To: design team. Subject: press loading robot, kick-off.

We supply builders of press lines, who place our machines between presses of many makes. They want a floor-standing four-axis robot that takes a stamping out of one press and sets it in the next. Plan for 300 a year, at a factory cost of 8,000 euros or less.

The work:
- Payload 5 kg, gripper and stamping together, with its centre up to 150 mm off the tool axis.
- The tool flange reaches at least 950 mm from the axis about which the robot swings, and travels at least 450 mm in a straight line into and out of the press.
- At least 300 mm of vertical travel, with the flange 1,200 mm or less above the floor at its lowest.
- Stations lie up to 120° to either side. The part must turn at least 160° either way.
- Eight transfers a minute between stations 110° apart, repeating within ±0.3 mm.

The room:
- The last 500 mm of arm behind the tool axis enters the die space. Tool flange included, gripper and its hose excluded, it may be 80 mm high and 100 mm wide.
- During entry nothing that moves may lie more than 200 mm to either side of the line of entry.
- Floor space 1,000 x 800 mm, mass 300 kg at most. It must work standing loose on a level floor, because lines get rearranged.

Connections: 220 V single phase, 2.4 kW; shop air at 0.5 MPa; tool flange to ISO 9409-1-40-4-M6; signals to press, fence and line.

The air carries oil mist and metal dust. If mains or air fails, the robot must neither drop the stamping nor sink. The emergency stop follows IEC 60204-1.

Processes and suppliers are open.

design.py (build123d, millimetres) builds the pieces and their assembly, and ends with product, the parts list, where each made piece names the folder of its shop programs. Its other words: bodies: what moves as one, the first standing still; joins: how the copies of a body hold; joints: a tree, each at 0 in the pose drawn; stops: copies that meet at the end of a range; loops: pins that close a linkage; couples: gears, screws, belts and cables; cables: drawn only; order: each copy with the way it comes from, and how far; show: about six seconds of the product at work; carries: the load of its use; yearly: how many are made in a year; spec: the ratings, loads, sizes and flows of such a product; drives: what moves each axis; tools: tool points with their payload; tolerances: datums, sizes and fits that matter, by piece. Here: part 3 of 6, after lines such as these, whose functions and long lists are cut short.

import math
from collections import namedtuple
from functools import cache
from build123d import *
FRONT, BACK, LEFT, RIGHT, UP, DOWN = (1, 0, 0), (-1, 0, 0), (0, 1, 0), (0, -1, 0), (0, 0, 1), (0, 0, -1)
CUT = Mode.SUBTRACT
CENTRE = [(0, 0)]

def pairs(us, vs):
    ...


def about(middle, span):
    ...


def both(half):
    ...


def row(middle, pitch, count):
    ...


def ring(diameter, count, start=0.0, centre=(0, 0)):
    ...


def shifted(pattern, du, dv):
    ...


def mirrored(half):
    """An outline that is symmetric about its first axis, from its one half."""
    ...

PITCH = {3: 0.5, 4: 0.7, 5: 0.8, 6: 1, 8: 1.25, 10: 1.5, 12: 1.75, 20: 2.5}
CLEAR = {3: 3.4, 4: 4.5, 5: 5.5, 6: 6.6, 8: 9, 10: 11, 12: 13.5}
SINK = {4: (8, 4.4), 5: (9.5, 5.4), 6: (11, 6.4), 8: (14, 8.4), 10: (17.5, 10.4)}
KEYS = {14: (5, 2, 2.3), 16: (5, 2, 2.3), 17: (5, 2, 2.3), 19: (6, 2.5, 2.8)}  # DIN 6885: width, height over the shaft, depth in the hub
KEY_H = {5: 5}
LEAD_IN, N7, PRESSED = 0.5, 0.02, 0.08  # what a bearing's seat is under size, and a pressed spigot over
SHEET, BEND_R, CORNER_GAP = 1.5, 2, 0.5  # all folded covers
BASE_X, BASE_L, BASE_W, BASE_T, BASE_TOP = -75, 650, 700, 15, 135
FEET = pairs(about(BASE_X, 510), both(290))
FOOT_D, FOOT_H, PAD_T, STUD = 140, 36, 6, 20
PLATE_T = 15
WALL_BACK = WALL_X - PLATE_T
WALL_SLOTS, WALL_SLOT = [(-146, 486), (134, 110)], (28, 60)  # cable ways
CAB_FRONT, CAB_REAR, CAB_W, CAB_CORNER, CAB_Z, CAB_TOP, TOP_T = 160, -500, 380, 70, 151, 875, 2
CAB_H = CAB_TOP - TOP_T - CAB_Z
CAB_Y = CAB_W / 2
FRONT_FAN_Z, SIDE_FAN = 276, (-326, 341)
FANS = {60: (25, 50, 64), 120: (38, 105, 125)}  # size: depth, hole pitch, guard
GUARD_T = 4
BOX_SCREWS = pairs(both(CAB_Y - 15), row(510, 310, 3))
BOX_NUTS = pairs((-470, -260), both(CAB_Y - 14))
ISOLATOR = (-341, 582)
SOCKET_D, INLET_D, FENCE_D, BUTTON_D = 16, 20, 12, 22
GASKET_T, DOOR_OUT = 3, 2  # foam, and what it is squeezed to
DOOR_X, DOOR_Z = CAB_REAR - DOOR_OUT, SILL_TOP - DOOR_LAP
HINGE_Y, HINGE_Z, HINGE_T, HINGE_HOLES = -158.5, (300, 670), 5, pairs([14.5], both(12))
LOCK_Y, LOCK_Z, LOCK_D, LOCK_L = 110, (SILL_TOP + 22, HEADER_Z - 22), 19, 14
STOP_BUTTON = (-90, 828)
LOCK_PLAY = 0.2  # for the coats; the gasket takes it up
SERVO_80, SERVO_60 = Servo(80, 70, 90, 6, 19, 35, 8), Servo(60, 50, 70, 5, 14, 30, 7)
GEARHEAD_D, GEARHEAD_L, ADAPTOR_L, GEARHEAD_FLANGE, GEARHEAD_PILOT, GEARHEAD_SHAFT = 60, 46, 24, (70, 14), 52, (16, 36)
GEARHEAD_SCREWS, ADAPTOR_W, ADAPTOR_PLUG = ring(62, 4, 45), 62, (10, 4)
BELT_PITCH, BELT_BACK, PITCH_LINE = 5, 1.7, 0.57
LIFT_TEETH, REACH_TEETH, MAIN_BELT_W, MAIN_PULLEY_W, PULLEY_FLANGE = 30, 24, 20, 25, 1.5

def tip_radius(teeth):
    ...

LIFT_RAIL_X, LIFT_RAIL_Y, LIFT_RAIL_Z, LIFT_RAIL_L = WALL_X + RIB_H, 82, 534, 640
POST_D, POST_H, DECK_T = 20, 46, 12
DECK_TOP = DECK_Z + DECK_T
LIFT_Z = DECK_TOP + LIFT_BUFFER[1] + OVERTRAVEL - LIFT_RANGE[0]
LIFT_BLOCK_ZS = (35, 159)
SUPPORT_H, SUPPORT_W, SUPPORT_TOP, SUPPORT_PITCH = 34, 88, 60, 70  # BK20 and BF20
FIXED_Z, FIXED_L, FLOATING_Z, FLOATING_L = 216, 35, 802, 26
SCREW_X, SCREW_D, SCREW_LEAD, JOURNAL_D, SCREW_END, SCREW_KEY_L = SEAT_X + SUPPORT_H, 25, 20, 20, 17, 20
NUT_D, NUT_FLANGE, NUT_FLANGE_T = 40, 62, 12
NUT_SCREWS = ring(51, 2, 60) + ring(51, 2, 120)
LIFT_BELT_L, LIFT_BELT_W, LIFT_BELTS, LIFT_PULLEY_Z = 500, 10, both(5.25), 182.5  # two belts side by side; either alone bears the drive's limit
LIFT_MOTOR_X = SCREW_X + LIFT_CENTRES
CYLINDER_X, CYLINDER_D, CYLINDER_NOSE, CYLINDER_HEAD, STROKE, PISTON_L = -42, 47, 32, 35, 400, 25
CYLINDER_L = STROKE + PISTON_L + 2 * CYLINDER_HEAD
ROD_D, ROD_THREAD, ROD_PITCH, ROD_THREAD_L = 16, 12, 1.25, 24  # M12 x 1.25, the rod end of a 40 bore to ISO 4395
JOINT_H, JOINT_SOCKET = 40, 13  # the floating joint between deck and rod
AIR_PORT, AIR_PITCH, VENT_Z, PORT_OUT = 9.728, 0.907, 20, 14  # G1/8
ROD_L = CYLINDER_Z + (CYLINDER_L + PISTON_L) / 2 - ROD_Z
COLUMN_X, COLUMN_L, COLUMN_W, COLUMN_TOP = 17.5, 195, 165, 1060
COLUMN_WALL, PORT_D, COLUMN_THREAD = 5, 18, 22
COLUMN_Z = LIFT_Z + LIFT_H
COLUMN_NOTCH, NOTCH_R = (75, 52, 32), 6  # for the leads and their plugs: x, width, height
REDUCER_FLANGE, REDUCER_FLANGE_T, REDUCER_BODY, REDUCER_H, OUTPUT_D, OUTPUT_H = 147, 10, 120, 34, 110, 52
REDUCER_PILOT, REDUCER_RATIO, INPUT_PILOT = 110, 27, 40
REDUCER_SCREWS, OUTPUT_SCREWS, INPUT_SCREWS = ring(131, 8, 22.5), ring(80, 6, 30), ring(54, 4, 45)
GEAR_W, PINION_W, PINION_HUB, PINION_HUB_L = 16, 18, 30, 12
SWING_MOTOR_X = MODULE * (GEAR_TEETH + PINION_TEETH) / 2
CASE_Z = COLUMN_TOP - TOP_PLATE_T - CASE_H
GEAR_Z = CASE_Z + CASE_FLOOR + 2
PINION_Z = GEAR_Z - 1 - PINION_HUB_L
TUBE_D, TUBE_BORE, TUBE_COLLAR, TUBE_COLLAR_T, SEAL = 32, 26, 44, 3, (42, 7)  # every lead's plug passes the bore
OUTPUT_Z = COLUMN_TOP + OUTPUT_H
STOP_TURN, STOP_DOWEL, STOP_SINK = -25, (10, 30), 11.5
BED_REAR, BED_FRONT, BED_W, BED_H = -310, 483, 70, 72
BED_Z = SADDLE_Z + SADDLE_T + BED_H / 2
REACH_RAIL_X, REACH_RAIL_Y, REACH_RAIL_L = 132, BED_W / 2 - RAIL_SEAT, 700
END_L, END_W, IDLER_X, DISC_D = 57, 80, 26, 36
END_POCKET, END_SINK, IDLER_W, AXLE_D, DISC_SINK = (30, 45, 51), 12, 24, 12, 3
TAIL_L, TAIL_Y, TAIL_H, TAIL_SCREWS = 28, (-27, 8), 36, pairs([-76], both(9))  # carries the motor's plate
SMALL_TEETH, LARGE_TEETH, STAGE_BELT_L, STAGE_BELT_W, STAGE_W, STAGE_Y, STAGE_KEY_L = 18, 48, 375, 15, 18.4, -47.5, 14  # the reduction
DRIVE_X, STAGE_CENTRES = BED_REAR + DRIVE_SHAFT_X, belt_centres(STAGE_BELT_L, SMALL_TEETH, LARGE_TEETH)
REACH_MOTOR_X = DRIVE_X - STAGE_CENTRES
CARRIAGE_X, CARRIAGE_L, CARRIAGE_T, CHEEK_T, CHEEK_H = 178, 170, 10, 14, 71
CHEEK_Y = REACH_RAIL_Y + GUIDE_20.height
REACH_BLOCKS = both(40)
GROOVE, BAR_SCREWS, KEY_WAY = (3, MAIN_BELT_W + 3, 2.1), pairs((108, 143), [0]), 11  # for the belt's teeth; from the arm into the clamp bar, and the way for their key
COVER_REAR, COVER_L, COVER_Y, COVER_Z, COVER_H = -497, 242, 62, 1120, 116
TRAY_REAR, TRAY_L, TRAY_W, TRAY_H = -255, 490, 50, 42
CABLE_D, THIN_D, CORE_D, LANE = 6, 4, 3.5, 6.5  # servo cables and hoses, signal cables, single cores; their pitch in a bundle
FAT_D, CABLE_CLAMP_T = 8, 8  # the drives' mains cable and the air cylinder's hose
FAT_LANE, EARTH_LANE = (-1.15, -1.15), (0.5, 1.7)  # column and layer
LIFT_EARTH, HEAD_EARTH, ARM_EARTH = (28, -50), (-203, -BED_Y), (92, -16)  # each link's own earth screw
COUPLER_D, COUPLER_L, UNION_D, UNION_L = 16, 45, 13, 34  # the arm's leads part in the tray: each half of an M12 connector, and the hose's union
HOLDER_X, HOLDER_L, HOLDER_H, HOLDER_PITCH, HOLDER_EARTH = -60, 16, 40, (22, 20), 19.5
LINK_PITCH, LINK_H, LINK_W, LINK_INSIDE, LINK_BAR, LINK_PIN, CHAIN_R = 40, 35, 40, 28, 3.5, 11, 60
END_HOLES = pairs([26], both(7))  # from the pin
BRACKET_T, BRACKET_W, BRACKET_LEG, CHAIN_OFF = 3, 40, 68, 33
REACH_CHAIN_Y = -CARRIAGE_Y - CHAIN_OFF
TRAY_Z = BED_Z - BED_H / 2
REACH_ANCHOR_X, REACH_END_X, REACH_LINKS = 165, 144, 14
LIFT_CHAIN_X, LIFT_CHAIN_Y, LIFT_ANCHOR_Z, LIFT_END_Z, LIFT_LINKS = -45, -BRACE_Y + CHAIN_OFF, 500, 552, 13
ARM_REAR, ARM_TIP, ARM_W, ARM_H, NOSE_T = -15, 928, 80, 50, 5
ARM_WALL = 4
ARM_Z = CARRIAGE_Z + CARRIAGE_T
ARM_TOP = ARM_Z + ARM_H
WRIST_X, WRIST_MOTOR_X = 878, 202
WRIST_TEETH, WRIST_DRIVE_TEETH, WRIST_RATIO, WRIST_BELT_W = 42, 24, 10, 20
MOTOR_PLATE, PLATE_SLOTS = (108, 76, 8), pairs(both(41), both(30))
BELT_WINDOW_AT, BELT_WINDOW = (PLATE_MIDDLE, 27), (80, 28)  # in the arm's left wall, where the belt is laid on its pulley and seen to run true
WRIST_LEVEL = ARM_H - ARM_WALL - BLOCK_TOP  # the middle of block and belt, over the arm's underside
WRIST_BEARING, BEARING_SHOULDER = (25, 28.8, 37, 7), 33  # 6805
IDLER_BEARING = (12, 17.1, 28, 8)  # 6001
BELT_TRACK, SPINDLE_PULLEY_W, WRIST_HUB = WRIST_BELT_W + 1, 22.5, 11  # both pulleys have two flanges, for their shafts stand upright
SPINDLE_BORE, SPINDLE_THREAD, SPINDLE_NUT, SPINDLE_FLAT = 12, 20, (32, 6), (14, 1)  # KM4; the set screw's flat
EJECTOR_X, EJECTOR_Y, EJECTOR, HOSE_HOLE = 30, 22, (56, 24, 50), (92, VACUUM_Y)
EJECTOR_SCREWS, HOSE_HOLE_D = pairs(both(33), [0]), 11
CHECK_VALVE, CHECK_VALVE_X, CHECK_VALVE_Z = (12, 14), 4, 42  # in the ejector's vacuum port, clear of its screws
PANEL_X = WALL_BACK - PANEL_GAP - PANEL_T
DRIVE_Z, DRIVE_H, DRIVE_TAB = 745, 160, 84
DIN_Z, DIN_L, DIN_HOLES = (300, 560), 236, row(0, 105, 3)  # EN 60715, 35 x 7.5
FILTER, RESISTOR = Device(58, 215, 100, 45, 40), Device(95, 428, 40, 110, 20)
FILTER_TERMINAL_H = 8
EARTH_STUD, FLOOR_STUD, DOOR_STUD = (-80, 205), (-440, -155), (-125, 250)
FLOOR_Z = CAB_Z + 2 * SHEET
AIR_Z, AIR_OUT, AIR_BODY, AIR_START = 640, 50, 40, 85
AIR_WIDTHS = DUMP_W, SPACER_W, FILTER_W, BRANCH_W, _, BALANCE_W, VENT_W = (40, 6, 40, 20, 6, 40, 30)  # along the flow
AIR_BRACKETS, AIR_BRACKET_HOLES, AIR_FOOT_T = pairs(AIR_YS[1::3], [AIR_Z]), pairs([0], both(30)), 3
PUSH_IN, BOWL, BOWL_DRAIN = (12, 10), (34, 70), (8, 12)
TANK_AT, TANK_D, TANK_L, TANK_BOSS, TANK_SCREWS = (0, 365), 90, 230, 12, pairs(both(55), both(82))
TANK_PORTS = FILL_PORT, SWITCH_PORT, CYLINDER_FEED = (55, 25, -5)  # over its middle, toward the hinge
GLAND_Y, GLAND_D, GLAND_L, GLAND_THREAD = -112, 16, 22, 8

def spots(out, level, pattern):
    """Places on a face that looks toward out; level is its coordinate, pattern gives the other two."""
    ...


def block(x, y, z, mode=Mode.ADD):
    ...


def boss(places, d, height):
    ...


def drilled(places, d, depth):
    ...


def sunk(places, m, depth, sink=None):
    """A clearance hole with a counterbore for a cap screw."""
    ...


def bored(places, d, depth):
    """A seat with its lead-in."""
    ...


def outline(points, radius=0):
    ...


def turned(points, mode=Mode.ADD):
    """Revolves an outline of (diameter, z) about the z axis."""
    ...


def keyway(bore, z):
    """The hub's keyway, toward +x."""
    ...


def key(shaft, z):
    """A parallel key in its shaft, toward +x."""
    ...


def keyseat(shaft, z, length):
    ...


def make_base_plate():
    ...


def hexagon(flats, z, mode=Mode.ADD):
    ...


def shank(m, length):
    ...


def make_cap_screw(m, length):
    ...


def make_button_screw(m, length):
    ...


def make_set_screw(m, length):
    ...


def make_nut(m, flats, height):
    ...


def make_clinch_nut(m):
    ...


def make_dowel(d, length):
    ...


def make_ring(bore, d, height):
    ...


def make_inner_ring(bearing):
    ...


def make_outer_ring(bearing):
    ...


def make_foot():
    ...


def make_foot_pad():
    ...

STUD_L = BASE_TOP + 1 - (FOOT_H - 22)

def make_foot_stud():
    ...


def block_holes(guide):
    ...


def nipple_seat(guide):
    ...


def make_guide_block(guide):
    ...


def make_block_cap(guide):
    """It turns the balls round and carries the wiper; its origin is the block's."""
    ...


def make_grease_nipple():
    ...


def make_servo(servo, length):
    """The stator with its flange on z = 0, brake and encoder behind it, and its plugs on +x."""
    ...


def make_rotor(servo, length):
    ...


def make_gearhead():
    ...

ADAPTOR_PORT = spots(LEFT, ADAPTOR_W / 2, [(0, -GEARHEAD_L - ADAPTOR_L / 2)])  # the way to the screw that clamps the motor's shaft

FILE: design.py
def make_gearhead_adaptor():
    with BuildPart() as adaptor:
        block(both(ADAPTOR_W / 2), both(ADAPTOR_W / 2), (-GEARHEAD_L - ADAPTOR_L, -GEARHEAD_L))
        chamfer(adaptor.edges().filter_by(Axis.Z), 3)
        back = spots(DOWN, -GEARHEAD_L - ADAPTOR_L, CENTRE)
        drilled(back, 24.2, ADAPTOR_L)
        bored(back, SERVO_60.pilot, 4)
        drilled(spots(DOWN, -GEARHEAD_L - ADAPTOR_L, ring(SERVO_60.circle, 4, 45)), 5, 11)
        drilled(ADAPTOR_PORT, ADAPTOR_PLUG[0], ADAPTOR_W / 2)
    return adaptor.part


def make_adaptor_plug():
    d, depth = ADAPTOR_PLUG
    with BuildPart() as plug:
        turned([(0, -depth), (d, -depth), (d, 0), (d + 2, 0), (d + 1, 0.8), (0, 0.8)])
    return plug.part


def make_planet_carrier():
    d, length = GEARHEAD_SHAFT
    with BuildPart() as carrier:
        turned([(0, length), (d - 1, length), (d, length - 0.5), (d, -12.1), (40, -12.1), (40, -29.9), (0, -29.9)])
        key(d, (8, length - 2))
    return carrier.part


def make_sun_sleeve():
    back, floor = (depth - GEARHEAD_L - ADAPTOR_L for depth in (5, SERVO_60.reach + 1))
    with BuildPart() as sleeve:
        turned([(0, -30), (36, -30), (36, -34.9), (24, -34.9), (24, back), (SERVO_60.shaft, back), (SERVO_60.shaft, floor), (0, floor)])
        keyway(SERVO_60.shaft, (back, floor))
    return sleeve.part


def make_reducer_case():
    with BuildPart() as case:
        turned([(46, -10), (REDUCER_PILOT - 1, -10), (REDUCER_PILOT, -9.5), (REDUCER_PILOT, 0), (REDUCER_FLANGE, 0), (REDUCER_FLANGE, REDUCER_FLANGE_T - 1), (REDUCER_FLANGE - 2, REDUCER_FLANGE_T),
                (REDUCER_BODY, REDUCER_FLANGE_T), (REDUCER_BODY, REDUCER_H - 1), (REDUCER_BODY - 2, REDUCER_H), (90, REDUCER_H), (90, 28), (100, 28), (100, -4), (46, -4)])
        sunk(spots(UP, REDUCER_FLANGE_T, REDUCER_SCREWS), 6, REDUCER_FLANGE_T)
        drilled(spots(BACK, -REDUCER_BODY / 2, [(0, (REDUCER_FLANGE_T + REDUCER_H) / 2)]), 9, 1.5)  # the plug of its grease outlet
    return case.part


def make_reducer_output():
    with BuildPart() as output:
        turned([(TUBE_D + 0.2, OUTPUT_H), (OUTPUT_D - 1, OUTPUT_H), (OUTPUT_D, OUTPUT_H - 0.5), (OUTPUT_D, REDUCER_H + 2), (89.9, REDUCER_H + 2), (89.9, 27.9), (99.9, 27.9), (99.9, -3.9),
                (55, -3.9), (55, 2.1), (46, 2.1), (46, 30), (TUBE_D + 0.2, 30)])
        drilled(spots(UP, OUTPUT_H, OUTPUT_SCREWS), 8, 13)
    return output.part


INPUT_FACE = GEAR_Z + GEAR_W - COLUMN_TOP


def make_reducer_input():
    with BuildPart() as part:
        turned([(TUBE_D + 2, INPUT_FACE - 5), (INPUT_PILOT - 0.02, INPUT_FACE - 5), (INPUT_PILOT - 0.02, INPUT_FACE), (66, INPUT_FACE), (66, -11), (45.9, -11), (45.9, -3.9), (54, -3.9), (54, 2), (45.9, 2), (45.9, 29), (TUBE_D + 2, 29)])
        drilled(spots(DOWN, INPUT_FACE, INPUT_SCREWS), 5, 11.5)
    return part.part


def make_shaft_seal():
    d, width = SEAL
    with BuildPart() as seal:
        turned([(d + 0.2, 0), (d + 0.2, width), (d - 2, width), (d - 2, 1.5), (TUBE_D + 3, 1.5), (TUBE_D + 3, 5), (TUBE_D - 0.4, 5), (TUBE_D - 0.4, 4), (TUBE_D + 1.5, 0)])
    return seal.part


def make_o_ring(bore, cord):
    with BuildPart() as part:
        Torus((bore + cord) / 2, cord / 2)
    return part.part


def set_screw_seat(teeth, width, hub):
    """How far out the set screw's hole opens, and its height."""
    return (tip_radius(teeth) - 2, -(width + hub) / 2) if hub else (tip_radius(teeth), 0)


def toothed(teeth, width):
    with BuildSketch() as wheel:
        Circle(tip_radius(teeth))
        with PolarLocations(tip_radius(teeth) - 0.6, teeth):
            Circle(1.55, mode=CUT)
    extrude(wheel.sketch, amount=width / 2, both=True)


@cache
def make_pulley(teeth, width, bore, hub=0):
    """A pulley with two flanges, a keyway on +x and a set screw on +y."""
    out, z = set_screw_seat(teeth, width, hub)
    with BuildPart() as pulley:
        toothed(teeth, width)
        boss(spots(UP, -width / 2, CENTRE) + spots(DOWN, width / 2, CENTRE), 2 * tip_radius(teeth) + 5.5, PULLEY_FLANGE)
        if hub:
            boss(spots(DOWN, -width / 2, CENTRE), 2 * out, hub)
        drilled(spots(UP, width / 2, CENTRE), bore, width + hub)
        keyway(bore, (-width / 2 - hub, width / 2))
        drilled(spots(LEFT, out, [(0, z)]), 5, out)
    return pulley.part


def make_idler():
    _, _, d, width = IDLER_BEARING
    with BuildPart() as pulley:
        toothed(REACH_TEETH, IDLER_W)
        drilled(spots(UP, IDLER_W / 2, CENTRE), d - 4, IDLER_W)
        bored(spots(UP, IDLER_W / 2, CENTRE) + spots(DOWN, -IDLER_W / 2, CENTRE), d - N7, width)
    return pulley.part


def make_spindle_pulley():
    """Its set screw is on -x."""
    tip, half = tip_radius(WRIST_TEETH), SPINDLE_PULLEY_W / 2
    with BuildPart() as pulley:
        toothed(WRIST_TEETH, SPINDLE_PULLEY_W)
        boss(spots(UP, -half, CENTRE) + spots(DOWN, half, CENTRE), 2 * tip + 4, half - BELT_TRACK / 2)
        bored(spots(DOWN, -half, CENTRE), WRIST_BEARING[0], SPINDLE_PULLEY_W)
        drilled(spots(BACK, -tip, CENTRE), 6, tip)
    return pulley.part


def make_belt(first, second, centres, width):
    """The belt's back, from a pulley at the origin to one on +x; its teeth aren't drawn."""
    with BuildPart() as belt:
        for more, mode in ((BELT_BACK, Mode.ADD), (0, CUT)):
            r, s = tip_radius(first) + more, tip_radius(second) + more
            cos = (r - s) / centres
            sin = math.sqrt(1 - cos * cos)
            with BuildSketch() as run:
                with BuildLine():
                    ThreePointArc((r * cos, r * sin), (-r, 0), (r * cos, -r * sin))
                    ThreePointArc((centres + s * cos, -s * sin), (centres + s, 0), (centres + s * cos, s * sin))
                    for side in (1, -1):
                        Line((r * cos, side * r * sin), (centres + s * cos, side * s * sin))
                make_face()
            extrude(run.sketch, amount=width / 2, both=True, mode=mode)
    return belt.part


@cache
def make_buffer(d, height, m):
    with BuildPart() as part:
        turned(shank(m, max(m, 8)) + [(d, 0), (d, height - 2), (d - 3, height), (0, height)])
    return part.part


SCREW_Z = LIFT_PULLEY_Z - MAIN_PULLEY_W / 2
JOURNAL_NUT_H = 11
SCREW_NUT_Z = FIXED_Z - 3 - JOURNAL_NUT_H


def make_ball_screw():
    neck, shoulder, end = SCREW_NUT_Z - 2 - SCREW_Z, FIXED_Z + FIXED_L + 3 - SCREW_Z, FLOATING_Z - SCREW_Z
    with BuildPart() as screw:
        turned([(0, 0), (SCREW_END - 1, 0), (SCREW_END, 0.5), (SCREW_END, neck), (JOURNAL_D, neck), (JOURNAL_D, shoulder), (SCREW_D, shoulder), (SCREW_D, end - 3),
                (JOURNAL_D, end - 3), (JOURNAL_D, end + FLOATING_L + 3), (0, end + FLOATING_L + 3)])
        keyseat(SCREW_END, MAIN_PULLEY_W / 2, SCREW_KEY_L)
    return screw.part

def make_ball_nut():
    with BuildPart() as nut:
        turned([(SCREW_D + 0.06, -NUT_FLANGE_T), (NUT_FLANGE, -NUT_FLANGE_T), (NUT_FLANGE, 0), (NUT_D - 0.02, 0), (NUT_D - 0.02, 47), (NUT_D - 2, 48), (SCREW_D + 0.06, 48)])
        block(both(24), both(NUT_FLANGE), both(50), Mode.INTERSECT)
        drilled(spots(UP, 0, NUT_SCREWS), CLEAR[6], NUT_FLANGE_T)
    return nut.part


SUPPORT_SHOULDER = 50


def make_support(length, screws):
    with BuildPart() as housing:
        block((-SUPPORT_H, SUPPORT_SHOULDER - SUPPORT_H), both(SUPPORT_W / 2), (0, length))
        block((0, SUPPORT_TOP - SUPPORT_H), both(26), (0, length))
        turned([(0, 0), (30, 0), (30, 4), (42, 4), (42, length - 4), (30, length - 4), (30, length), (0, length)], CUT)
        sunk(spots(FRONT, SUPPORT_SHOULDER - SUPPORT_H, screws), 8, SUPPORT_SHOULDER)
    return housing.part


def make_support_rings(length):
    with BuildPart() as rings:
        turned([(JOURNAL_D, -3), (29.9, -3), (29.9, 4.05), (41.9, 4.05), (41.9, length - 4.05), (29.9, length - 4.05), (29.9, length + 3), (JOURNAL_D, length + 3)])
    return rings.part


def make_air_cylinder():
    """Its upper port, with a push-in fitting, looks toward -y."""
    head, port = CYLINDER_HEAD, [(0, CYLINDER_L - VENT_Z)]
    with BuildPart() as barrel:
        turned([(ROD_D + 0.1, -32), (CYLINDER_NOSE, -32), (CYLINDER_NOSE, 0), (CYLINDER_D, 0), (CYLINDER_D, head), (43, head), (43, CYLINDER_L - head), (CYLINDER_D, CYLINDER_L - head),
                (CYLINDER_D, CYLINDER_L), (0, CYLINDER_L), (0, CYLINDER_L - head), (40.1, CYLINDER_L - head), (40.1, head), (ROD_D + 0.1, head)])
        boss(spots(RIGHT, 0, port), 14, CYLINDER_D / 2 + PORT_OUT)
        drilled(spots(RIGHT, -CYLINDER_D / 2 - PORT_OUT, port), 6, CYLINDER_D / 2 + PORT_OUT + 5)
        drilled(spots(DOWN, CYLINDER_L - head, CENTRE), 6, head - VENT_Z + 5)
        drilled(spots(FRONT, CYLINDER_D / 2, [(0, VENT_Z)]), AIR_PORT, 9)
        drilled(spots(UP, head, [(CYLINDER_D / 2 - 10, 0)]), 6, head - VENT_Z + 3)
    return barrel.part


def make_port_fitting(d, height):
    """A silencer, valve, cock, gauge or switch on its threaded stub."""
    with BuildPart() as fitting:
        turned([(6, -6), (AIR_PORT, -6), (AIR_PORT, 0), (d, 0), (d, height - 2), (d - 4, height), (0, height), (0, 2), (6, 2)])
    return fitting.part


def make_piston_rod():
    with BuildPart() as rod:
        turned([(0, 0), (ROD_THREAD, 0), (ROD_THREAD, ROD_THREAD_L), (ROD_D, ROD_THREAD_L), (ROD_D, ROD_L - PISTON_L), (40, ROD_L - PISTON_L), (40, ROD_L), (0, ROD_L)])
        for side in (1, -1):
            block(both(ROD_D / 2), (side * 7, side * ROD_D), (ROD_THREAD_L, ROD_THREAD_L + 7), CUT)  # spanner flats
    return rod.part


def make_floating_joint():
    """Its socket shifts 0.75 mm and tilts 5 degrees in its body; it is drawn as one"""
    with BuildPart() as joint:
        turned(shank(ROD_THREAD, DECK_T) + [(31, 0), (31, 18), (27, 21), (14, 21), (14, 24), (0, 24)])
        hexagon(17, (24, JOINT_H))
        drilled(spots(UP, JOINT_H, CENTRE), ROD_THREAD, JOINT_SOCKET)
    return joint.part


def make_parallel_key(shaft, length):
    width, height, _ = KEYS[shaft]
    with BuildPart() as part:
        with BuildSketch(Plane.YZ.offset(shaft / 2 + height - KEY_H[width])):
            SlotOverall(length, width, rotation=90)
        extrude(amount=KEY_H[width])
    return part.part


def make_spindle_nut():
    d, height = SPINDLE_NUT
    with BuildPart() as nut:
        turned([(SPINDLE_THREAD, 0), (26, 0), (d, 1.7), (d, height), (SPINDLE_THREAD, height)])
        with PolarLocations(d / 2, 4):
            Box(4, 4, 3 * height, mode=CUT)
    return nut.part


def make_arm_plug():
    with BuildPart() as plug:
        block((-2, 0), both(ARM_W / 2), both(ARM_H / 2))
        for x, more in (((0, 6), -0.6), ((1.5, 2.5), 0.04), ((4, 5), 0.04)):  # its two ribs are drawn as squeezed
            block(x, both(ARM_W / 2 - ARM_WALL + more), both(ARM_H / 2 - ARM_WALL + more))
        block((0, 6), both(ARM_W / 2 - ARM_WALL - 2), both(ARM_H / 2 - ARM_WALL - 2), CUT)
    return plug.part


def make_grommet(hole, wall):
    """For a hole of that diameter in a wall under z = 0."""
    bore, rim, lip = hole - 4, hole + 4, 1.5
    with BuildPart() as grommet:
        turned([(bore, lip), (rim - 2, lip), (rim, 0), (hole, 0), (hole, -wall), (hole + 1.4, -wall), (hole - 1, -wall - lip), (bore, -wall - lip)])
    return grommet.part


def make_hole_plug():
    with BuildPart() as plug:
        turned([(0, 0.8), (KEY_WAY + 1, 0.8), (KEY_WAY + 2, 0), (KEY_WAY, 0), (KEY_WAY, -ARM_WALL), (KEY_WAY + 0.7, -ARM_WALL), (KEY_WAY - 1, -ARM_WALL - 1.5), (KEY_WAY - 2, -ARM_WALL - 1.5), (KEY_WAY - 2, 0), (0, 0)])
    return plug.part


def make_slot_liner(lanes):
    """A slit rubber block that fills a slot of the wall and grips its cables; lanes: their places, in pitches, and diameters."""
    width, height = WALL_SLOT
    with BuildPart() as liner:
        with BuildSketch(Plane.YZ):
            SlotOverall(height, width, rotation=90)
        extrude(amount=-PLATE_T)
        for y, z, d in lanes:
            drilled(spots(FRONT, 0, [(y * LANE, z * LANE)]), d, PLATE_T)
    return liner.part


def make_notch_grommet():
    """A slit rubber block that fills the column's notch and grips the leads; its rim lies on the column's wall, z = 0."""
    _, width, height = COLUMN_NOTCH
    with BuildPart() as grommet:
        for more, (start, end) in ((3, (0, 2)), (0, (-COLUMN_WALL, 0)), (0.7, (-COLUMN_WALL - 1.5, -COLUMN_WALL))):
            with BuildSketch(Plane.XY.offset(start)):
                RectangleRounded(width + 2 * more, 2 * (height + more), NOTCH_R + more)
                Rectangle(2 * width, 2 * height, align=(Align.CENTER, Align.MAX), mode=CUT)
            extrude(amount=end - start)
        for column, layer, d in CHAIN_LANES:
            drilled(spots(UP, 2, [(-layer * LANE, height / 2 - column * LANE)]), d, 2 * COLUMN_WALL)
    return grommet.part


def holder_seat(column, layer):
    """Where a lane of the reach chain lies in the couplers' holder, from its middle."""
    return (layer - 0.5) * HOLDER_PITCH[0], (0.5 - column) * HOLDER_PITCH[1]


def make_coupler_holder():
    """A slit rubber block across the tray; the plugs and the union are pressed into it, and come out by hand."""
    with BuildPart() as holder:
        block(both(HOLDER_L / 2), both(TRAY_W / 2 - SHEET), both(HOLDER_H / 2))
        chamfer(holder.edges().filter_by(Axis.X), BEND_R)
        for seats, d in (([holder_seat(*lane) for lane, _ in COUPLERS.values()], COUPLER_D - 0.4), ([holder_seat(*UNION_LANE)], UNION_D - 0.4), ([(HOLDER_EARTH, 0)], CORE_D)):
            drilled(spots(FRONT, HOLDER_L / 2, seats), d, HOLDER_L)
    return holder.part


def coupler_body(nose):
    turned(nose + [(COUPLER_D + 1, 0), (COUPLER_D + 1, 12), (COUPLER_D, 12), (COUPLER_D, COUPLER_L - 9), (CABLE_D + 3, COUPLER_L), (0, COUPLER_L)])


@cache
def make_coupler_plug():
    with BuildPart() as part:
        coupler_body([(0, -8), (12, -8), (12, 0)])
    return part.part


@cache
def make_coupler_socket():
    with BuildPart() as part:
        coupler_body([(0, 9), (12, 9), (12, 0)])
    return part.part


def make_hose_union():
    end = UNION_L / 2
    with BuildPart() as union:
        turned([(4, -end), (UNION_D - 3, -end), (UNION_D - 3, 2 - end), (UNION_D, 2 - end), (UNION_D, end - 2), (UNION_D - 3, end - 2), (UNION_D - 3, end), (4, end)])
    return union.part


FITTING_L = 14


def make_fitting():
    with BuildPart() as fitting:
        turned([(2.5, -4), (5, -4), (5, 0), (9.5, 0), (9.5, FITTING_L - 3), (8, FITTING_L - 3), (8, FITTING_L), (6, FITTING_L), (6, 4), (2.5, 4)])
    return fitting.part


def make_ejector():
    length, width, height = EJECTOR
    with BuildPart() as unit:
        block(both(length / 2), both(width / 2), (0, height - 16))
        block((-length / 2, CHECK_VALVE_X), both(width / 2 - 2), (0, height))
        block(both(EJECTOR_SCREWS[1][0] + 5), both(6), (0, 4))
        drilled(spots(UP, 4, EJECTOR_SCREWS), CLEAR[4], 4)
        boss(spots(FRONT, CHECK_VALVE_X, [(0, CHECK_VALVE_Z)]), *CHECK_VALVE)
    return unit.part


def link_half(x, way, outer):
    """Both side plates round the pin at x: the inner pair carries the pins, the outer pair turns on them."""
    near, far = (LINK_INSIDE / 2 + 3.2, LINK_W / 2) if outer else (LINK_INSIDE / 2, LINK_INSIDE / 2 + 2.8)
    with BuildSketch() as plate:
        with Locations((x, 0)):
            Circle(LINK_H / 2)
            Rectangle(LINK_PITCH / 2, LINK_H, align=(Align.MIN if way > 0 else Align.MAX, Align.CENTER))
            Circle(LINK_PIN / 2 + 0.25 if outer else 3, mode=CUT)
    with BuildSketch() as root:
        with Locations((x + way * 14, 0)):
            Rectangle(12, LINK_H)
        with Locations((x, 0)):
            Circle(LINK_H / 2 + 0.6, mode=CUT)
    for y, shape, t in ((near, plate, far - near), (LINK_INSIDE / 2, root, (LINK_W - LINK_INSIDE) / 2)):
        for side in (1, -1):
            extrude(Plane.XZ.offset(side * y) * shape.sketch, amount=t, dir=(0, -side, 0))


def make_chain_link():
    """Its first pin is the origin; the chain bends toward +z."""
    with BuildPart() as link:
        link_half(0, 1, False)
        link_half(LINK_PITCH, -1, True)
        for z in both(LINK_H / 2 - LINK_BAR / 2):
            block(about(LINK_PITCH / 2, 22), both(LINK_INSIDE / 2), about(z, LINK_BAR))
    return link.part


END_LINK_L = 44


def make_chain_end(way):
    """way -1: the anchor before the first pin, with its floor outside the bend; way 1: the moving end, with its floor inside."""
    with BuildPart() as end:
        link_half(0, way, way < 0)
        for y in both((LINK_W + LINK_INSIDE) / 4):
            block((way * LINK_PITCH / 2, way * END_LINK_L), about(y, (LINK_W - LINK_INSIDE) / 2), both(LINK_H / 2))
        block((way * 16, way * END_LINK_L), both(LINK_INSIDE / 2), (way * LINK_H / 2, way * (LINK_H / 2 - LINK_BAR)))
        drilled(spots((0, 0, way), way * LINK_H / 2, [(way * x, y) for x, y in END_HOLES]), CLEAR[5], LINK_BAR)
    return end.part


def make_cable_clamp(width, height, lanes):
    """A strain relief: a slit rubber block that grips cables along x; lanes: their places, in pitches, and diameters."""
    with BuildPart() as clamp:
        block(both(CABLE_CLAMP_T / 2), both(width / 2), both(height / 2))
        for y, z, d in lanes:
            drilled(spots(FRONT, CABLE_CLAMP_T / 2, [(y * LANE, z * LANE)]), d, CABLE_CLAMP_T)
    return clamp.part


def make_chain_pin():
    with BuildPart() as pin:
        turned([(0, 0), (6, 0), (6, 2.8), (LINK_PIN, 2.8), (LINK_PIN, 5.6), (LINK_PIN - 1.5, 6.2), (0, 6.2)])
    return pin.part


@cache
def make_fan(size):
    depth, pitch, _ = FANS[size]
    with BuildPart() as fan:
        with BuildSketch():
            RectangleRounded(size, size, 4)
            Circle(size / 2 - 2, mode=CUT)
            Circle(0.2 * size)
        extrude(amount=-depth)
        block(both(size / 2 - 1), both(2), (-depth, 2.5 - depth))
        block(both(2), both(size / 2 - 1), (-depth, 2.5 - depth))
        with Locations((0, 0, -0.45 * depth)), PolarLocations(0.31 * size, 7):
            Box(0.27 * size, 0.26 * size, 1.2, rotation=(35, 0, 0))
        drilled(spots(UP, 0, pairs(both(pitch / 2), both(pitch / 2))), 3.3, depth)
    return fan.part


@cache
def make_fan_guard(size):
    _, pitch, width = FANS[size]
    with BuildPart() as guard:
        with BuildSketch():
            RectangleRounded(width, width, 3)
            Circle(size / 2 - 4, mode=CUT)
            for r in range(size // 2 - 7, 6, -6):
                Circle(r)
                Circle(r - 3, mode=CUT)
            Rectangle(size, 4, rotation=45)
            Rectangle(size, 4, rotation=-45)
        extrude(amount=GUARD_T)
        drilled(spots(UP, GUARD_T, pairs(both(pitch / 2), both(pitch / 2))), CLEAR[4], GUARD_T)
    return guard.part


def make_hinge_leaf(side):
    """side -1: on the jamb, with the two outer knuckles and the pin; 1: on the door. The pin is the z axis."""
    t = HINGE_T - DOOR_OUT * (side > 0)
    with BuildPart() as leaf:
        block((0, t), (side * 5, side * 24), both(20))
        for z in ((-20, -7), (7, 20)) if side < 0 else [both(6.9)]:
            boss(spots(UP, z[0], CENTRE), 9, z[1] - z[0])
            block((0, t - 0.5), (0, side * 5), z)
        if side < 0:
            boss(spots(UP, -20, CENTRE), 4, 40)
        else:
            drilled(spots(UP, 20, CENTRE), 4.1, 40)
        drilled(spots(FRONT, HINGE_T, [(side * y, z) for y, z in HINGE_HOLES]), CLEAR[5], HINGE_T)
    return leaf.part


def make_lock_barrel():
    with BuildPart() as barrel:
        turned([(16, 4), (23, 4), (26, 0), (LOCK_D, 0), (LOCK_D, -LOCK_L), (12, -LOCK_L), (12, -4), (16, -4)])
    return barrel.part


def make_lock_insert():
    with BuildPart() as insert:
        turned([(0, -1), (15.9, -1), (15.9, -3.95), (11.9, -3.95), (11.9, -LOCK_L - 0.1), (0, -LOCK_L - 0.1)])
        block(both(4), both(4), (-1, 4))
        block(both(4), both(4), (-LOCK_L - 2.5, -LOCK_L))
        drilled(spots(DOWN, -LOCK_L - 2.5, CENTRE), 4, 9)
    return insert.part


def make_lock_tongue():
    back, tip = -LOCK_L - 0.1, -2 * SHEET - DOOR_OUT - LOCK_PLAY
    with BuildPart() as tongue:
        extrude(Plane.XZ * outline([(-8, back), (16, back), (22, tip), (35, tip), (35, tip - 2.5), (23.5, tip - 2.5), (17.5, back - 2.5), (-8, back - 2.5)]), amount=8, both=True)
        block(both(4.05), both(4.05), (back - 2.5, back), CUT)
        for side in (1, -1):  # ramps that draw the door on to its gasket
            extrude(Plane.YZ * outline([(side * 2, tip), (side * 8, tip), (side * 8, tip - 2)]), amount=35, dir=FRONT, mode=CUT)
    return tongue.part


def make_door_knob():
    with BuildPart() as knob:
        turned([(4, 0), (12, 0), (10, 9), (24, 15), (24, 19), (18, 22), (0, 22), (0, 9), (4, 9)])
    return knob.part


def make_foam_strip(x, y, z):
    with BuildPart() as strip:
        block((0, x), both(y / 2), both(z / 2))
    return strip.part


def make_lock_washer():
    return make_ring(4.3, 12, 1)


SOCKET_L = 14


@cache
def make_socket(d, proud):
    with BuildPart() as socket:
        turned([(0, -SOCKET_L), (d, -SOCKET_L), (d, 0), (d + 5, 0), (d + 5, 2), (d + 1, 2), (d + 1, proud), (d - 3, proud), (d - 3, 2), (0, 2)])
        boss(spots(UP, 2, ring(d / 2.5, 3)), 1.5, proud - 4)
    return socket.part


def make_gland(grip):
    with BuildPart() as gland:
        turned([(grip, -GLAND_THREAD), (GLAND_D, -GLAND_THREAD), (GLAND_D, 0), (GLAND_D, GLAND_L - 3), (GLAND_D - 4, GLAND_L), (grip, GLAND_L)])
        for z in ((0, 4), (8, GLAND_L - 5)):
            hexagon(GLAND_D + 4, z)
        drilled(spots(UP, GLAND_L, CENTRE), grip, GLAND_L)
    return gland.part


def make_isolator_handle():
    with BuildPart() as handle:
        turned([(0, -12), (BUTTON_D, -12), (BUTTON_D, 0), (26, 0), (26, 3), (0, 3)])
        extrude(outline(pairs([-4], both(18)) + pairs([4], (18, -18)), 3).moved(Pos(0, 0, 3)), amount=12, dir=UP)
    return handle.part


def make_stop_button():
    with BuildPart() as button:
        turned([(0, -12), (BUTTON_D, -12), (BUTTON_D, 0), (29, 0), (29, 8), (20, 8), (20, 14), (40, 14), (40, 20), (34, 25), (0, 27)])
    return button.part


SWITCH_BLOCK = (44, 46)


def make_switch_block():
    side, depth = SWITCH_BLOCK
    with BuildPart() as part:
        block(both(side / 2), both(side / 2), (-depth, 0))
        chamfer(part.edges().filter_by(Axis.Z), 4)
        drilled(spots(UP, 0, CENTRE), BUTTON_D, 14)
    return part.part


def make_din_rail():
    with BuildPart() as rail:
        extrude(Plane.YZ * outline([(v, u) for u, v in mirrored([(0, 13.5), (6.5, 13.5), (6.5, 17.5), (7.5, 17.5), (7.5, 12.5), (1, 12.5)])]), amount=DIN_L / 2, both=True)
        drilled(spots(UP, 1, pairs(DIN_HOLES, [0])), CLEAR[4], 1)
    return rail.part


def make_rail_device(device):
    """A housing that clips on the DIN rail, with a row of terminals above and below."""
    shoulder = 0.72 * device.depth
    with BuildPart() as case:
        block(both(device.width / 2), both(device.height / 2), (3, shoulder))
        block(both(device.width / 2), both(0.27 * device.height), (3, device.depth))
        block(both(device.width), both(17.5), (6.5, 7.5), CUT)
        block(both(device.width), both(17), (0, 6.5), CUT)
        drilled(spots(UP, shoulder, pairs(row(0, 10, int(device.width // 11)), both(0.39 * device.height))), 5, 4)
    return case.part


@cache
def make_servo_drive(width, depth):
    with BuildPart() as drive:
        block(both(width / 2), both(DRIVE_H / 2), (0, depth))
        block(both(width / 2), both(DRIVE_TAB + 6), (0, 3))
        for z in row(0.2 * depth, 7, 6):
            block((width / 2 - 10, width / 2), both(DRIVE_H / 2), about(z, 4), CUT)
        block(both(width / 2 - 6), (52, 70), (depth - 1, depth), CUT)
        for x, y, u, v in ((-8, -35, 12, 70), (10, 15, 10, 40), (10, -40, 10, 24)):
            block(about(x, u), about(y, v), (depth, depth + 8))
        drilled(spots(UP, 3, pairs([0], both(DRIVE_TAB))), CLEAR[4], 3)
    return drive.part


def make_tabbed_box(length, width, height):
    """A can with a screw tab at each end."""
    with BuildPart() as can:
        block(both(length / 2), both(width / 2), (0, height))
        fillet(can.edges().filter_by(Axis.X).group_by(Axis.Z)[-1], 3)
        block(both(length / 2 + 12), both(10), (0, 3))
        drilled(spots(UP, 3, pairs(both(length / 2 + 7), [0])), CLEAR[4], 3)
    return can.part


def make_filter_terminals():
    with BuildPart() as strip:
        block(both(FILTER.width / 2 - 4), (FILTER.height / 2, FILTER.height / 2 + FILTER_TERMINAL_H), (FILTER.depth - 18, FILTER.depth - 3))
        drilled(spots(UP, FILTER.depth - 3, pairs(row(0, 12.5, 7), [(FILTER.height + FILTER_TERMINAL_H) / 2])), 5, 2)
    return strip.part


def tank_ports():
    """For the gauge, the safety valve, the drain cock and the pressure switch; then those of the two hoses."""
    side, end = TANK_D / 2 + TANK_BOSS, TANK_L / 2 + TANK_BOSS
    return (spots(UP, side, [(0, FILL_PORT)]) + spots(LEFT, end, CENTRE) + spots(RIGHT, -end, CENTRE) + spots(FRONT, side, [(SWITCH_PORT, 0)]),
            spots(FRONT, side, pairs((FILL_PORT, CYLINDER_FEED), [0])))


def make_air_tank():
    """Its origin is its middle; it stands along y, and its feet lie toward -z."""
    threaded, plain = tank_ports()
    with BuildPart() as tank:
        Cylinder(TANK_D / 2, TANK_L, rotation=(90, 0, 0))
        fillet(tank.edges().filter_by(GeomType.CIRCLE), 25)
        for y in both(TANK_SCREWS[-1][1]):
            block(both(TANK_SCREWS[-1][0] + 8), about(y, 20), (-AIR_OUT, AIR_FOOT_T - AIR_OUT))
            block(both(25), about(y, 4), (-AIR_OUT, -20))
        boss([port * Pos(0, 0, -TANK_BOSS - 1) for port in threaded + plain], 16, TANK_BOSS + 1)
        Cylinder(TANK_D / 2 - 2, TANK_L - 50, rotation=(90, 0, 0), mode=CUT)
        drilled(threaded + plain, 6, TANK_D / 2)
        drilled(threaded, AIR_PORT, 8)
        drilled(spots(UP, AIR_FOOT_T - AIR_OUT, TANK_SCREWS), CLEAR[5], AIR_FOOT_T)
    return tank.part


# The units of the air set have their origin on the passage, which runs along x; y is up, and z away from the door.
AIR_TOP, AIR_UNDER, AIR_FACE = (spots(way, sum(way) * AIR_BODY / 2, CENTRE) for way in (LEFT, RIGHT, UP))


def air_unit(width, passage=None):
    block(both(width / 2), both(AIR_BODY / 2), both(AIR_BODY / 2))
    drilled(spots(BACK, -width / 2, CENTRE), 6, passage or width)


def push_in(places):
    """A fitting for a hose, open to the passage."""
    boss(places, *PUSH_IN)
    drilled([place * Pos(0, 0, PUSH_IN[1]) for place in places], 3, AIR_BODY / 2 + PUSH_IN[1])


def make_dump_valve():
    """The shop's hose is coupled to its nipple; it exhausts downward."""
    with BuildPart() as valve:
        air_unit(DUMP_W)
        boss(spots(BACK, -DUMP_W / 2, CENTRE), 13, 28)
        drilled(spots(BACK, -DUMP_W / 2 - 28, CENTRE), 6, 28)
        boss(AIR_UNDER, 13, 16)
    return valve.part


def make_dump_knob():
    with BuildPart() as knob:
        boss(spots(UP, 0, CENTRE), 32, 8)
        block(both(16), both(4), (8, 26))
        drilled(spots(LEFT, 4, [(7, 17)]), 8, 8)  # for the padlock
    return knob.part


def make_air_bracket():
    with BuildPart() as bracket:
        air_unit(SPACER_W)
        block(both(SPACER_W / 2), both(AIR_BODY / 2), (-AIR_OUT, -AIR_BODY / 2))
        block(both(9), both(AIR_BRACKET_HOLES[1][1] + 8), (-AIR_OUT, AIR_FOOT_T - AIR_OUT))
        drilled(spots(UP, AIR_FOOT_T - AIR_OUT, AIR_BRACKET_HOLES), CLEAR[5], AIR_FOOT_T)
    return bracket.part


def make_filter_regulator():
    with BuildPart() as regulator:
        air_unit(FILTER_W)
        boss(AIR_TOP, 30, 36)
        boss(AIR_UNDER, *BOWL)
        boss(AIR_UNDER, BOWL_DRAIN[0], BOWL[1] + BOWL_DRAIN[1])
        drilled(AIR_FACE, AIR_PORT, 8)
        drilled(AIR_FACE, 3, AIR_BODY / 2)
    return regulator.part


def make_branch_block():
    """It feeds the ejector upward, and the vent valve's pilot forward."""
    with BuildPart() as branch:
        air_unit(BRANCH_W)
        push_in(AIR_TOP + AIR_FACE)
    return branch.part


def make_balance_regulator():
    with BuildPart() as regulator:
        air_unit(BALANCE_W)
        boss(AIR_TOP, 30, 36)
    return regulator.part


def make_vent_valve():
    """Behind a check valve it joins the tank to the regulator while its pilot has air, and to its silencer, on top, when it has none."""
    with BuildPart() as valve:
        air_unit(VENT_W, VENT_W / 2 + 3)
        push_in(AIR_UNDER)
        boss(AIR_FACE, *PUSH_IN)
        boss(AIR_TOP, 13, 16)
    return valve.part


# ---------------------------------------------------------------- drag chains: where the links lie


def stand(origin, z_dir=UP, x_dir=FRONT):
    return Plane(origin, x_dir=x_dir, z_dir=z_dir).location


Chain = namedtuple("Chain", "name fixed moving anchor links offset first_link")
# anchor: the first pin, with x along the fixed run and z toward the moving run; offset: where the last pin lies along x, as drawn
LIFT_CHAIN = Chain("lift", "base", "lift", stand((LIFT_CHAIN_X, LIFT_CHAIN_Y, LIFT_ANCHOR_Z), FRONT, DOWN), LIFT_LINKS, LIFT_ANCHOR_Z - LIFT_END_Z, 0)
REACH_CHAIN = Chain("reach", "head", "carriage", stand((REACH_ANCHOR_X, REACH_CHAIN_Y, TRAY_Z + SHEET + LINK_H / 2)), REACH_LINKS, REACH_END_X - REACH_ANCHOR_X, LIFT_LINKS)
CHAINS = (LIFT_CHAIN, REACH_CHAIN)
LINK_TURN, LINK_PLAY = math.degrees(2 * math.asin(LINK_PITCH / 2 / CHAIN_R)), 1.5


@cache
def chain_pins(links, offset):
    """Each pin's x, z and the heading of the link behind it, with the chain lying on two straights and a half circle."""
    def track(s, bend):
        turn = min(max((s - bend) / CHAIN_R, 0), math.pi)
        return min(s, bend) + CHAIN_R * math.sin(turn) - max(s - bend - math.pi * CHAIN_R, 0), CHAIN_R * (1 - math.cos(turn))

    bend = (links * LINK_PITCH - math.pi * CHAIN_R + offset) / 2
    for _ in range(8):
        s, pins = 0, [(0, 0)]
        for _ in range(links):
            s += LINK_PITCH
            for _ in range(6):
                s += LINK_PITCH - math.dist(track(s, bend), pins[-1])
            pins.append(track(s, bend))
        bend += (offset - pins[-1][0]) / 2
    headings = [math.degrees(math.atan2(abs(b[1] - a[1]), b[0] - a[0])) for a, b in zip(pins, pins[1:])] + [180]
    return [(x, z, heading) for (x, z), heading in zip(pins, headings)]


def chain_turns(chain, travel=0):
    headings = [0] + [heading for _, _, heading in chain_pins(chain.links, chain.offset + travel)]
    return [b - a for a, b in zip(headings, headings[1:])][:-1]


def chain_places(chain):
    """The links, and last the moving end."""
    return [chain.anchor * Pos(x, 0, z) * Rot(0, -heading, 0) for x, z, heading in chain_pins(chain.links, chain.offset)]


def link_bodies(chain):
    return [f"{chain.name} link {k + 1}" for k in range(chain.links)]


# ---------------------------------------------------------------- the pieces, their bodies and their places

Item = namedtuple("Item", "make about body places")
S235, C45, DC01, FREE_STEEL, ALLOY, PROFILE = "mild steel S235", "steel C45", "steel DC01", "free-cutting steel 11SMnPb30", "aluminium 6061-T6", "aluminium 6063-T6"
GREY, WHITE, ORANGE, BLACKENED, ZINC = "#74747a paint", "#ecebe8 paint", "#e8581c paint", "blackened steel", "zinc steel"
ANODISED, BLACK_ANODISED, BLACK, NYLON = "#a9acb0 anodised aluminium", "#17181a anodised aluminium", "#17181a paint", "#1b1b1c plastic"


def made(make, material, finish, body, places, **more):
    return Item(make, {"folder": make.__name__.removeprefix("make_"), "material": material, "finish": finish, **more}, body, places)


def bought(make, name, body, places, **more):
    return Item(make, {"bought": name, **more}, body, places)


def cap(m, length, body, places):
    return bought(lambda: make_cap_screw(m, length), f"ISO4762 M{m}x{length}", body, places, finish=BLACKENED)


def button(m, length, body, places):
    return bought(lambda: make_button_screw(m, length), f"ISO7380 M{m}x{length}", body, places)


def grub(length, body, places, m=5):
    return bought(lambda: make_set_screw(m, length), f"ISO4026 M{m}x{length}", body, places)


def dowel(d, length, body, places):
    return bought(lambda: make_dowel(d, length), f"ISO2338 {d}x{length}", body, places)


def clinch(m, body, places):
    return bought(lambda: make_clinch_nut(m), f"CLINCH M{m}", body, places)


def bearing(name, size, outer, inner, places):
    return bought(lambda: make_outer_ring(size), f"BEARING {name}", outer, places), bought(lambda: make_inner_ring(size), f"BEARING {name}", inner, places)


def parallel_key(shaft, length, body, places):
    width = KEYS[shaft][0]
    return bought(lambda: make_parallel_key(shaft, length), f"parallel key DIN 6885 A {width} x {KEY_H[width]} x {length}", body, places, material="steel")


def rubber(make, name, body, places):
    return bought(make, name, body, places, material="rubber NBR", finish="black rubber")


def threads(places, d, depth, pitch=None, male=False):
    return [{"male": male, "d": d, "pitch": pitch or PITCH[d], "from": list(p.position), "to": list((p * Pos(0, 0, -depth)).position)} for p in places]


def at(x, y, z):
    return [Pos(x, y, z)]


def within(frames, places):
    return [frame * place for frame in frames for place in places]


def under(m, level):
    """The floor of a counterbore in a face at that level."""
    return level - SINK[m][1]


def over(m, level):
    return level + SINK[m][1]


def servo(name, size, length, grams, fixed, moving, place, rotor_place=None):
    return (bought(lambda: make_servo(size, length), name, fixed, [place], material="aluminium", finish=BLACK, grams=round(0.75 * grams)),
            bought(lambda: make_rotor(size, length), name, moving, [rotor_place or place], material="steel", grams=round(0.25 * grams)))


def gearhead(ratio, grams, fixed, out, motor, place):
    name = f"planetary gearbox PLPE070 {ratio}:1, 15 N m rated, 24 N m peak, 1050 N radial"
    return (bought(make_gearhead, name, fixed, [place], material="steel", finish=BLACKENED, grams=grams - 500, threads=threads(spots(UP, 0, GEARHEAD_SCREWS), 5, 11)),
            bought(make_gearhead_adaptor, name, fixed, [place], material="aluminium", finish="#d5d6d8 paint", grams=180, threads=threads(spots(DOWN, -GEARHEAD_L - ADAPTOR_L, ring(SERVO_60.circle, 4, 45)), 5, 11)),
            bought(make_adaptor_plug, name, fixed, within([place], ADAPTOR_PORT), material="PA6", finish=NYLON),
            bought(make_planet_carrier, name, out, [place], material="steel", grams=230),
            bought(make_sun_sleeve, name, motor, [place], material="steel", grams=90))


def pulley(teeth, width, bore, body, place, hub=0):
    out, z = set_screw_seat(teeth, width, hub)
    return bought(lambda: make_pulley(teeth, width, bore, hub), f"timing pulley HTD 5M, {teeth} teeth, bore {bore}", body, [place], material="aluminium", threads=threads(spots(LEFT, out, [(0, z)]), 5, out - bore / 2))


def belt(first, second, centres, width, body, place, kind="timing belt", levels=(0,)):
    length = BELT_PITCH * round(2 * centres / BELT_PITCH + (first + second) / 2 + ((second - first) / math.pi) ** 2 * BELT_PITCH / (4 * centres))
    return bought(lambda: make_belt(first, second, centres, width), f"{kind} HTD {length}-5M-{width}", body, [place * Pos(0, 0, z) for z in levels], material="rubber", finish="black rubber")


def buffer(size, body, places):
    return bought(lambda: make_buffer(*size), f"polyurethane buffer {size[0]} x {size[1]}, 90 Shore A, M{size[2]} stud", body, places, material="TPE", finish="black rubber", threads=threads([Pos()], size[2], max(size[2], 8), male=True))


def fine_nut(d, pitch, flats, height, body, places):
    return bought(lambda: make_nut(d, flats, height), f"panel nut M{d} x {pitch}", body, places, material="steel", threads=threads([Pos(0, 0, height)], d, height, pitch))


def guide_blocks(guide, size, grams, body, places):
    """The blocks, with their end caps and grease nipples."""
    return (bought(lambda: make_guide_block(guide), GUIDES[size], body, places, material="steel", grams=grams, threads=threads(spots(FRONT, guide.height, block_holes(guide)), guide.thread, guide.flange)),
            bought(lambda: make_block_cap(guide), GUIDES[size], body, [place * turn for turn in END_FOR_END for place in places], material="acetal (POM)", finish=NYLON),
            bought(make_grease_nipple, GUIDES[size], body, within(places, nipple_seat(guide)), material="brass"))


def foam(size, body, places):
    return bought(lambda: make_foam_strip(*size), "self-adhesive EPDM foam strip {} x {}".format(*sorted(size)[1::-1]), body, places, material="foam", finish="black rubber")


def port_fitting(d, height, name, body, places, **more):
    return bought(lambda: make_port_fitting(d, height), name, body, places, material="brass", threads=threads([Pos()], AIR_PORT, 6, AIR_PITCH, True), **more)


def on_door(pattern, out=0.0):
    """Places on the door's outside, with y up."""
    return [stand((DOOR_X - out, y, z), BACK, RIGHT) for y, z in pattern]


def air_set(make, ys, grams, **more):
    return bought(make, AIR_SET, "door", on_door(pairs(ys, [AIR_Z]), AIR_OUT), material="aluminium", grams=grams, **more)


def in_holder(lane, x, way=FRONT):
    return spots(way, x, shifted([holder_seat(*lane)], REACH_CHAIN_Y, HOLDER_Z))


def on_panel(pattern, out=0.0):
    """Places on the panel's face, with y up."""
    return [stand((PANEL_X - out, y, z), BACK, RIGHT) for y, z in pattern]


def side_nuts(side):
    return spots(DOWN, CAB_Z + CAB_H - SHEET, [(x, y) for x, y in BOX_NUTS if y * side > 0]) + spots(BACK, WALL_BACK - SHEET, [(y, z) for y, z in BOX_SCREWS if y * side > 0])


def rail_device(name, devices, finish, grams):
    return bought(lambda: make_rail_device(devices[0]), name, "base", on_panel([d[:2] for d in devices]), material="PC", finish=finish, grams=grams)


LIFT_RAILS = [Pos(LIFT_RAIL_X, y, LIFT_RAIL_Z) for y in both(LIFT_RAIL_Y)]
REACH_RAILS = [stand((REACH_RAIL_X, side[1] * REACH_RAIL_Y, BED_Z), FRONT, side) for side in (RIGHT, LEFT)]
END_FOR_END = [Rot(180, 0, 0), Rot(0, 0, 0)]  # of two blocks on a rail, so that their nipples point apart
LIFT_GUIDES = [Pos(LIFT_RAIL_X, y, LIFT_Z + z) * turn for y in both(LIFT_RAIL_Y) for z, turn in zip(LIFT_BLOCK_ZS, END_FOR_END)]
REACH_GUIDES = within(REACH_RAILS, [Pos(0, 0, CARRIAGE_X + x - REACH_RAIL_X) * turn for x, turn in zip(REACH_BLOCKS, END_FOR_END)])
CHEEKS = [Pos(CARRIAGE_X, -CHEEK_Y, BED_Z), Pos(CARRIAGE_X, CHEEK_Y, BED_Z) * Rot(0, 0, 180)]
LIFT_MOTOR = stand((LIFT_MOTOR_X, 0, DECK_TOP), DOWN, LEFT)
LIFT_PULLEYS = [Pos(SCREW_X, 0, LIFT_PULLEY_Z), stand((LIFT_MOTOR_X, 0, LIFT_PULLEY_Z), DOWN, LEFT)]
SWING_MOTOR = stand((SWING_MOTOR_X, 0, CASE_Z), UP, RIGHT)
PINION = Pos(SWING_MOTOR_X, 0, PINION_Z)
FLANGE, STOP_WEDGE = (Pos(0, 0, z) * Rot(0, 0, STOP_TURN) for z in (OUTPUT_Z, COLUMN_TOP))
REACH_PULLEY, LARGE_PULLEY = (stand((DRIVE_X, y, BED_Z), RIGHT) for y in (0, STAGE_Y))
REACH_MOTOR, SMALL_PULLEY = (stand((REACH_MOTOR_X, y, BED_Z), RIGHT, BACK) for y in (TAIL_Y[0], STAGE_Y))

IDLER = stand((BED_FRONT + IDLER_X, 0, BED_Z), LEFT)
IDLER_SIDES = [IDLER, IDLER * Rot(180, 0, 0)]
WRIST_Z = ARM_Z + WRIST_LEVEL
BELT_COVER_FACE = [stand((BELT_WINDOW_AT[0], ARM_W / 2, ARM_Z + BELT_WINDOW_AT[1]), LEFT)]
WRIST = Pos(WRIST_X, 0, WRIST_Z)
WRIST_GEARHEAD = stand((WRIST_MOTOR_X, 0, ARM_TOP + MOTOR_PLATE[2]), DOWN, LEFT)
WRIST_DRIVE_PULLEY, WRIST_PULLEY_W = stand((WRIST_MOTOR_X, 0, WRIST_Z), DOWN, LEFT), BELT_TRACK + 2 * PULLEY_FLANGE
WRIST_MOTOR = WRIST_GEARHEAD * Pos(0, 0, -GEARHEAD_L - ADAPTOR_L)
COVER = Pos(COVER_REAR, 0, COVER_Z)
CHAIN_ENDS = [chain_places(chain)[-1] for chain in CHAINS]
BRACKETS = [LIFT_CHAIN.anchor * Pos(-END_HOLES[0][0], -CHAIN_OFF, -LINK_H / 2) * Rot(0, 0, 180),
            *[end * Pos(END_HOLES[0][0], CHAIN_OFF, LINK_H / 2) * Rot(0, 180, 0) for end in CHAIN_ENDS]]
FAN_FACES = {60: spots(FRONT, CAB_FRONT, [(0, FRONT_FAN_Z)]), 120: spots(RIGHT, -CAB_Y, [SIDE_FAN])}
HINGES = [Pos(CAB_REAR - HINGE_T, HINGE_Y, z) for z in HINGE_Z]
LOCKS = [stand((DOOR_X, LOCK_Y, z), BACK, way) for z, way in zip(LOCK_Z, (DOWN, UP))]
LOCK_BODIES = ["lower lock", "upper lock"]
BEHIND_SHEET = [Pos(0, 0, -SHEET) * Rot(180, 0, 0)]
ISOLATOR_FACE, STOP_FACE = spots(LEFT, CAB_Y, [ISOLATOR]), spots(BACK, CAB_REAR + SHEET, [STOP_BUTTON])
EARTH_STUDS = on_panel([EARTH_STUD]) + spots(UP, FLOOR_Z, [FLOOR_STUD]) + spots(FRONT, DOOR_X + SHEET, [DOOR_STUD])
EARTH_SCREWS = spots(UP, COLUMN_Z, [LIFT_EARTH]) + spots(DOWN, TRAY_Z, [HEAD_EARTH]) + spots(UP, ARM_TOP, [ARM_EARTH])
STUD_BODIES, LINK_BODIES = ["base", "base", "door"], ["lift", "head", "carriage"]
CHAIN_LANES = [(*lane, CABLE_D) for lane in pairs((-1, 0, 1), (-1, 0, 1))[1:]] + [(*FAT_LANE, FAT_D), (*EARTH_LANE, CORE_D)]
HEAD_LANES = [(*lane, CABLE_D) for lane in pairs((-1, 0, 1), both(0.5))] + [(-EARTH_LANE[1], 0, CORE_D)]
LOWER_LANES = [(1, level, d) for level, d in zip(row(0, 1.2, 4), (CABLE_D, CABLE_D, THIN_D, THIN_D))]  # the lift's encoder and motor, the fan, the brake
WRIST_LANES = [(layer, -column, d) for column, layer, d in CHAIN_LANES if min(column, layer) >= 0]
LIFT_CLAMPS, REACH_CLAMPS = ([chain.anchor * Pos(5 - END_LINK_L, 0, 0), end * Pos(END_LINK_L - 5, 0, 0)] for chain, end in zip(CHAINS, CHAIN_ENDS))
REDUCER = f"hollow cycloidal reducer {REDUCER_RATIO}:1 with main bearings, lip seal and grease outlet, 98 N m rated, 245 N m peak, 490 N m in an emergency stop"
DRAG_CHAIN, BALL_SCREW, AIR_CYLINDER, FOOT = "drag chain, 28 x 28 inside, R60", "ball screw 25 x 20, C5, with flanged nut", f"air cylinder 40 x {STROKE}, nose mount", "levelling mount 140, M20"
GUIDES = {25: "linear guide HGR25 with HGW25 blocks", 20: "linear guide HGR20 with HGW20 blocks"}
FIXED_SUPPORT, FLOATING_SUPPORT = "support unit BK20 with paired angular contact bearings", "support unit BF20 with a radial bearing"
HINGE, LOCK, MAINS_FILTER = "cabinet hinge 40 x 48", "quarter-turn cam lock M19", "mains filter 250 V 20 A"
HOLDER_Z, UNION_LANE, TANK = TRAY_Z + SHEET + HOLDER_H / 2, (0, 0), on_door([TANK_AT], AIR_OUT)
COUPLERS = {"Power": ((0, 1), "S-coded, 3 poles and earth, 630 V 12 A"), "Encoder": ((1, 1), "A-coded, 8 poles, shielded"), "Ejector": ((1, 0), "A-coded, 5 poles")}
AIR_SET = "modular air set G1/8: lockable dump valve, 5 um filter and regulator, branch for the ejector, balance regulator, check valve, air-piloted vent valve"
STRONG_BELT = "steel-cord polyurethane timing belt"  # it bears 50 N for each mm of its width

ITEMS = {
    # base and frame
    "Base plate": made(make_base_plate, S235, GREY, "base", at(0, 0, BASE_TOP - BASE_T)),
    "Foot": bought(make_foot, FOOT, "base", spots(UP, 0, FEET), material="cast iron", finish="#f2a80e paint", grams=1500, threads=threads([Pos(0, 0, FOOT_H)], STUD, 22)),
    "Foot pad": bought(make_foot_pad, FOOT, "base", spots(UP, 0, FEET), material="rubber", finish="black rubber"),
    "Foot stud": bought(make_foot_stud, FOOT, "base", spots(UP, BASE_TOP + 1, FEET), material="steel", finish=BLACKENED, threads=threads([Pos()], STUD, STUD_L, male=True)),
    "Foot nut": bought(lambda: make_nut(STUD, 30, 18), "ISO4032 M20", "base", spots(UP, FOOT_H, FEET), finish=BLACKENED),
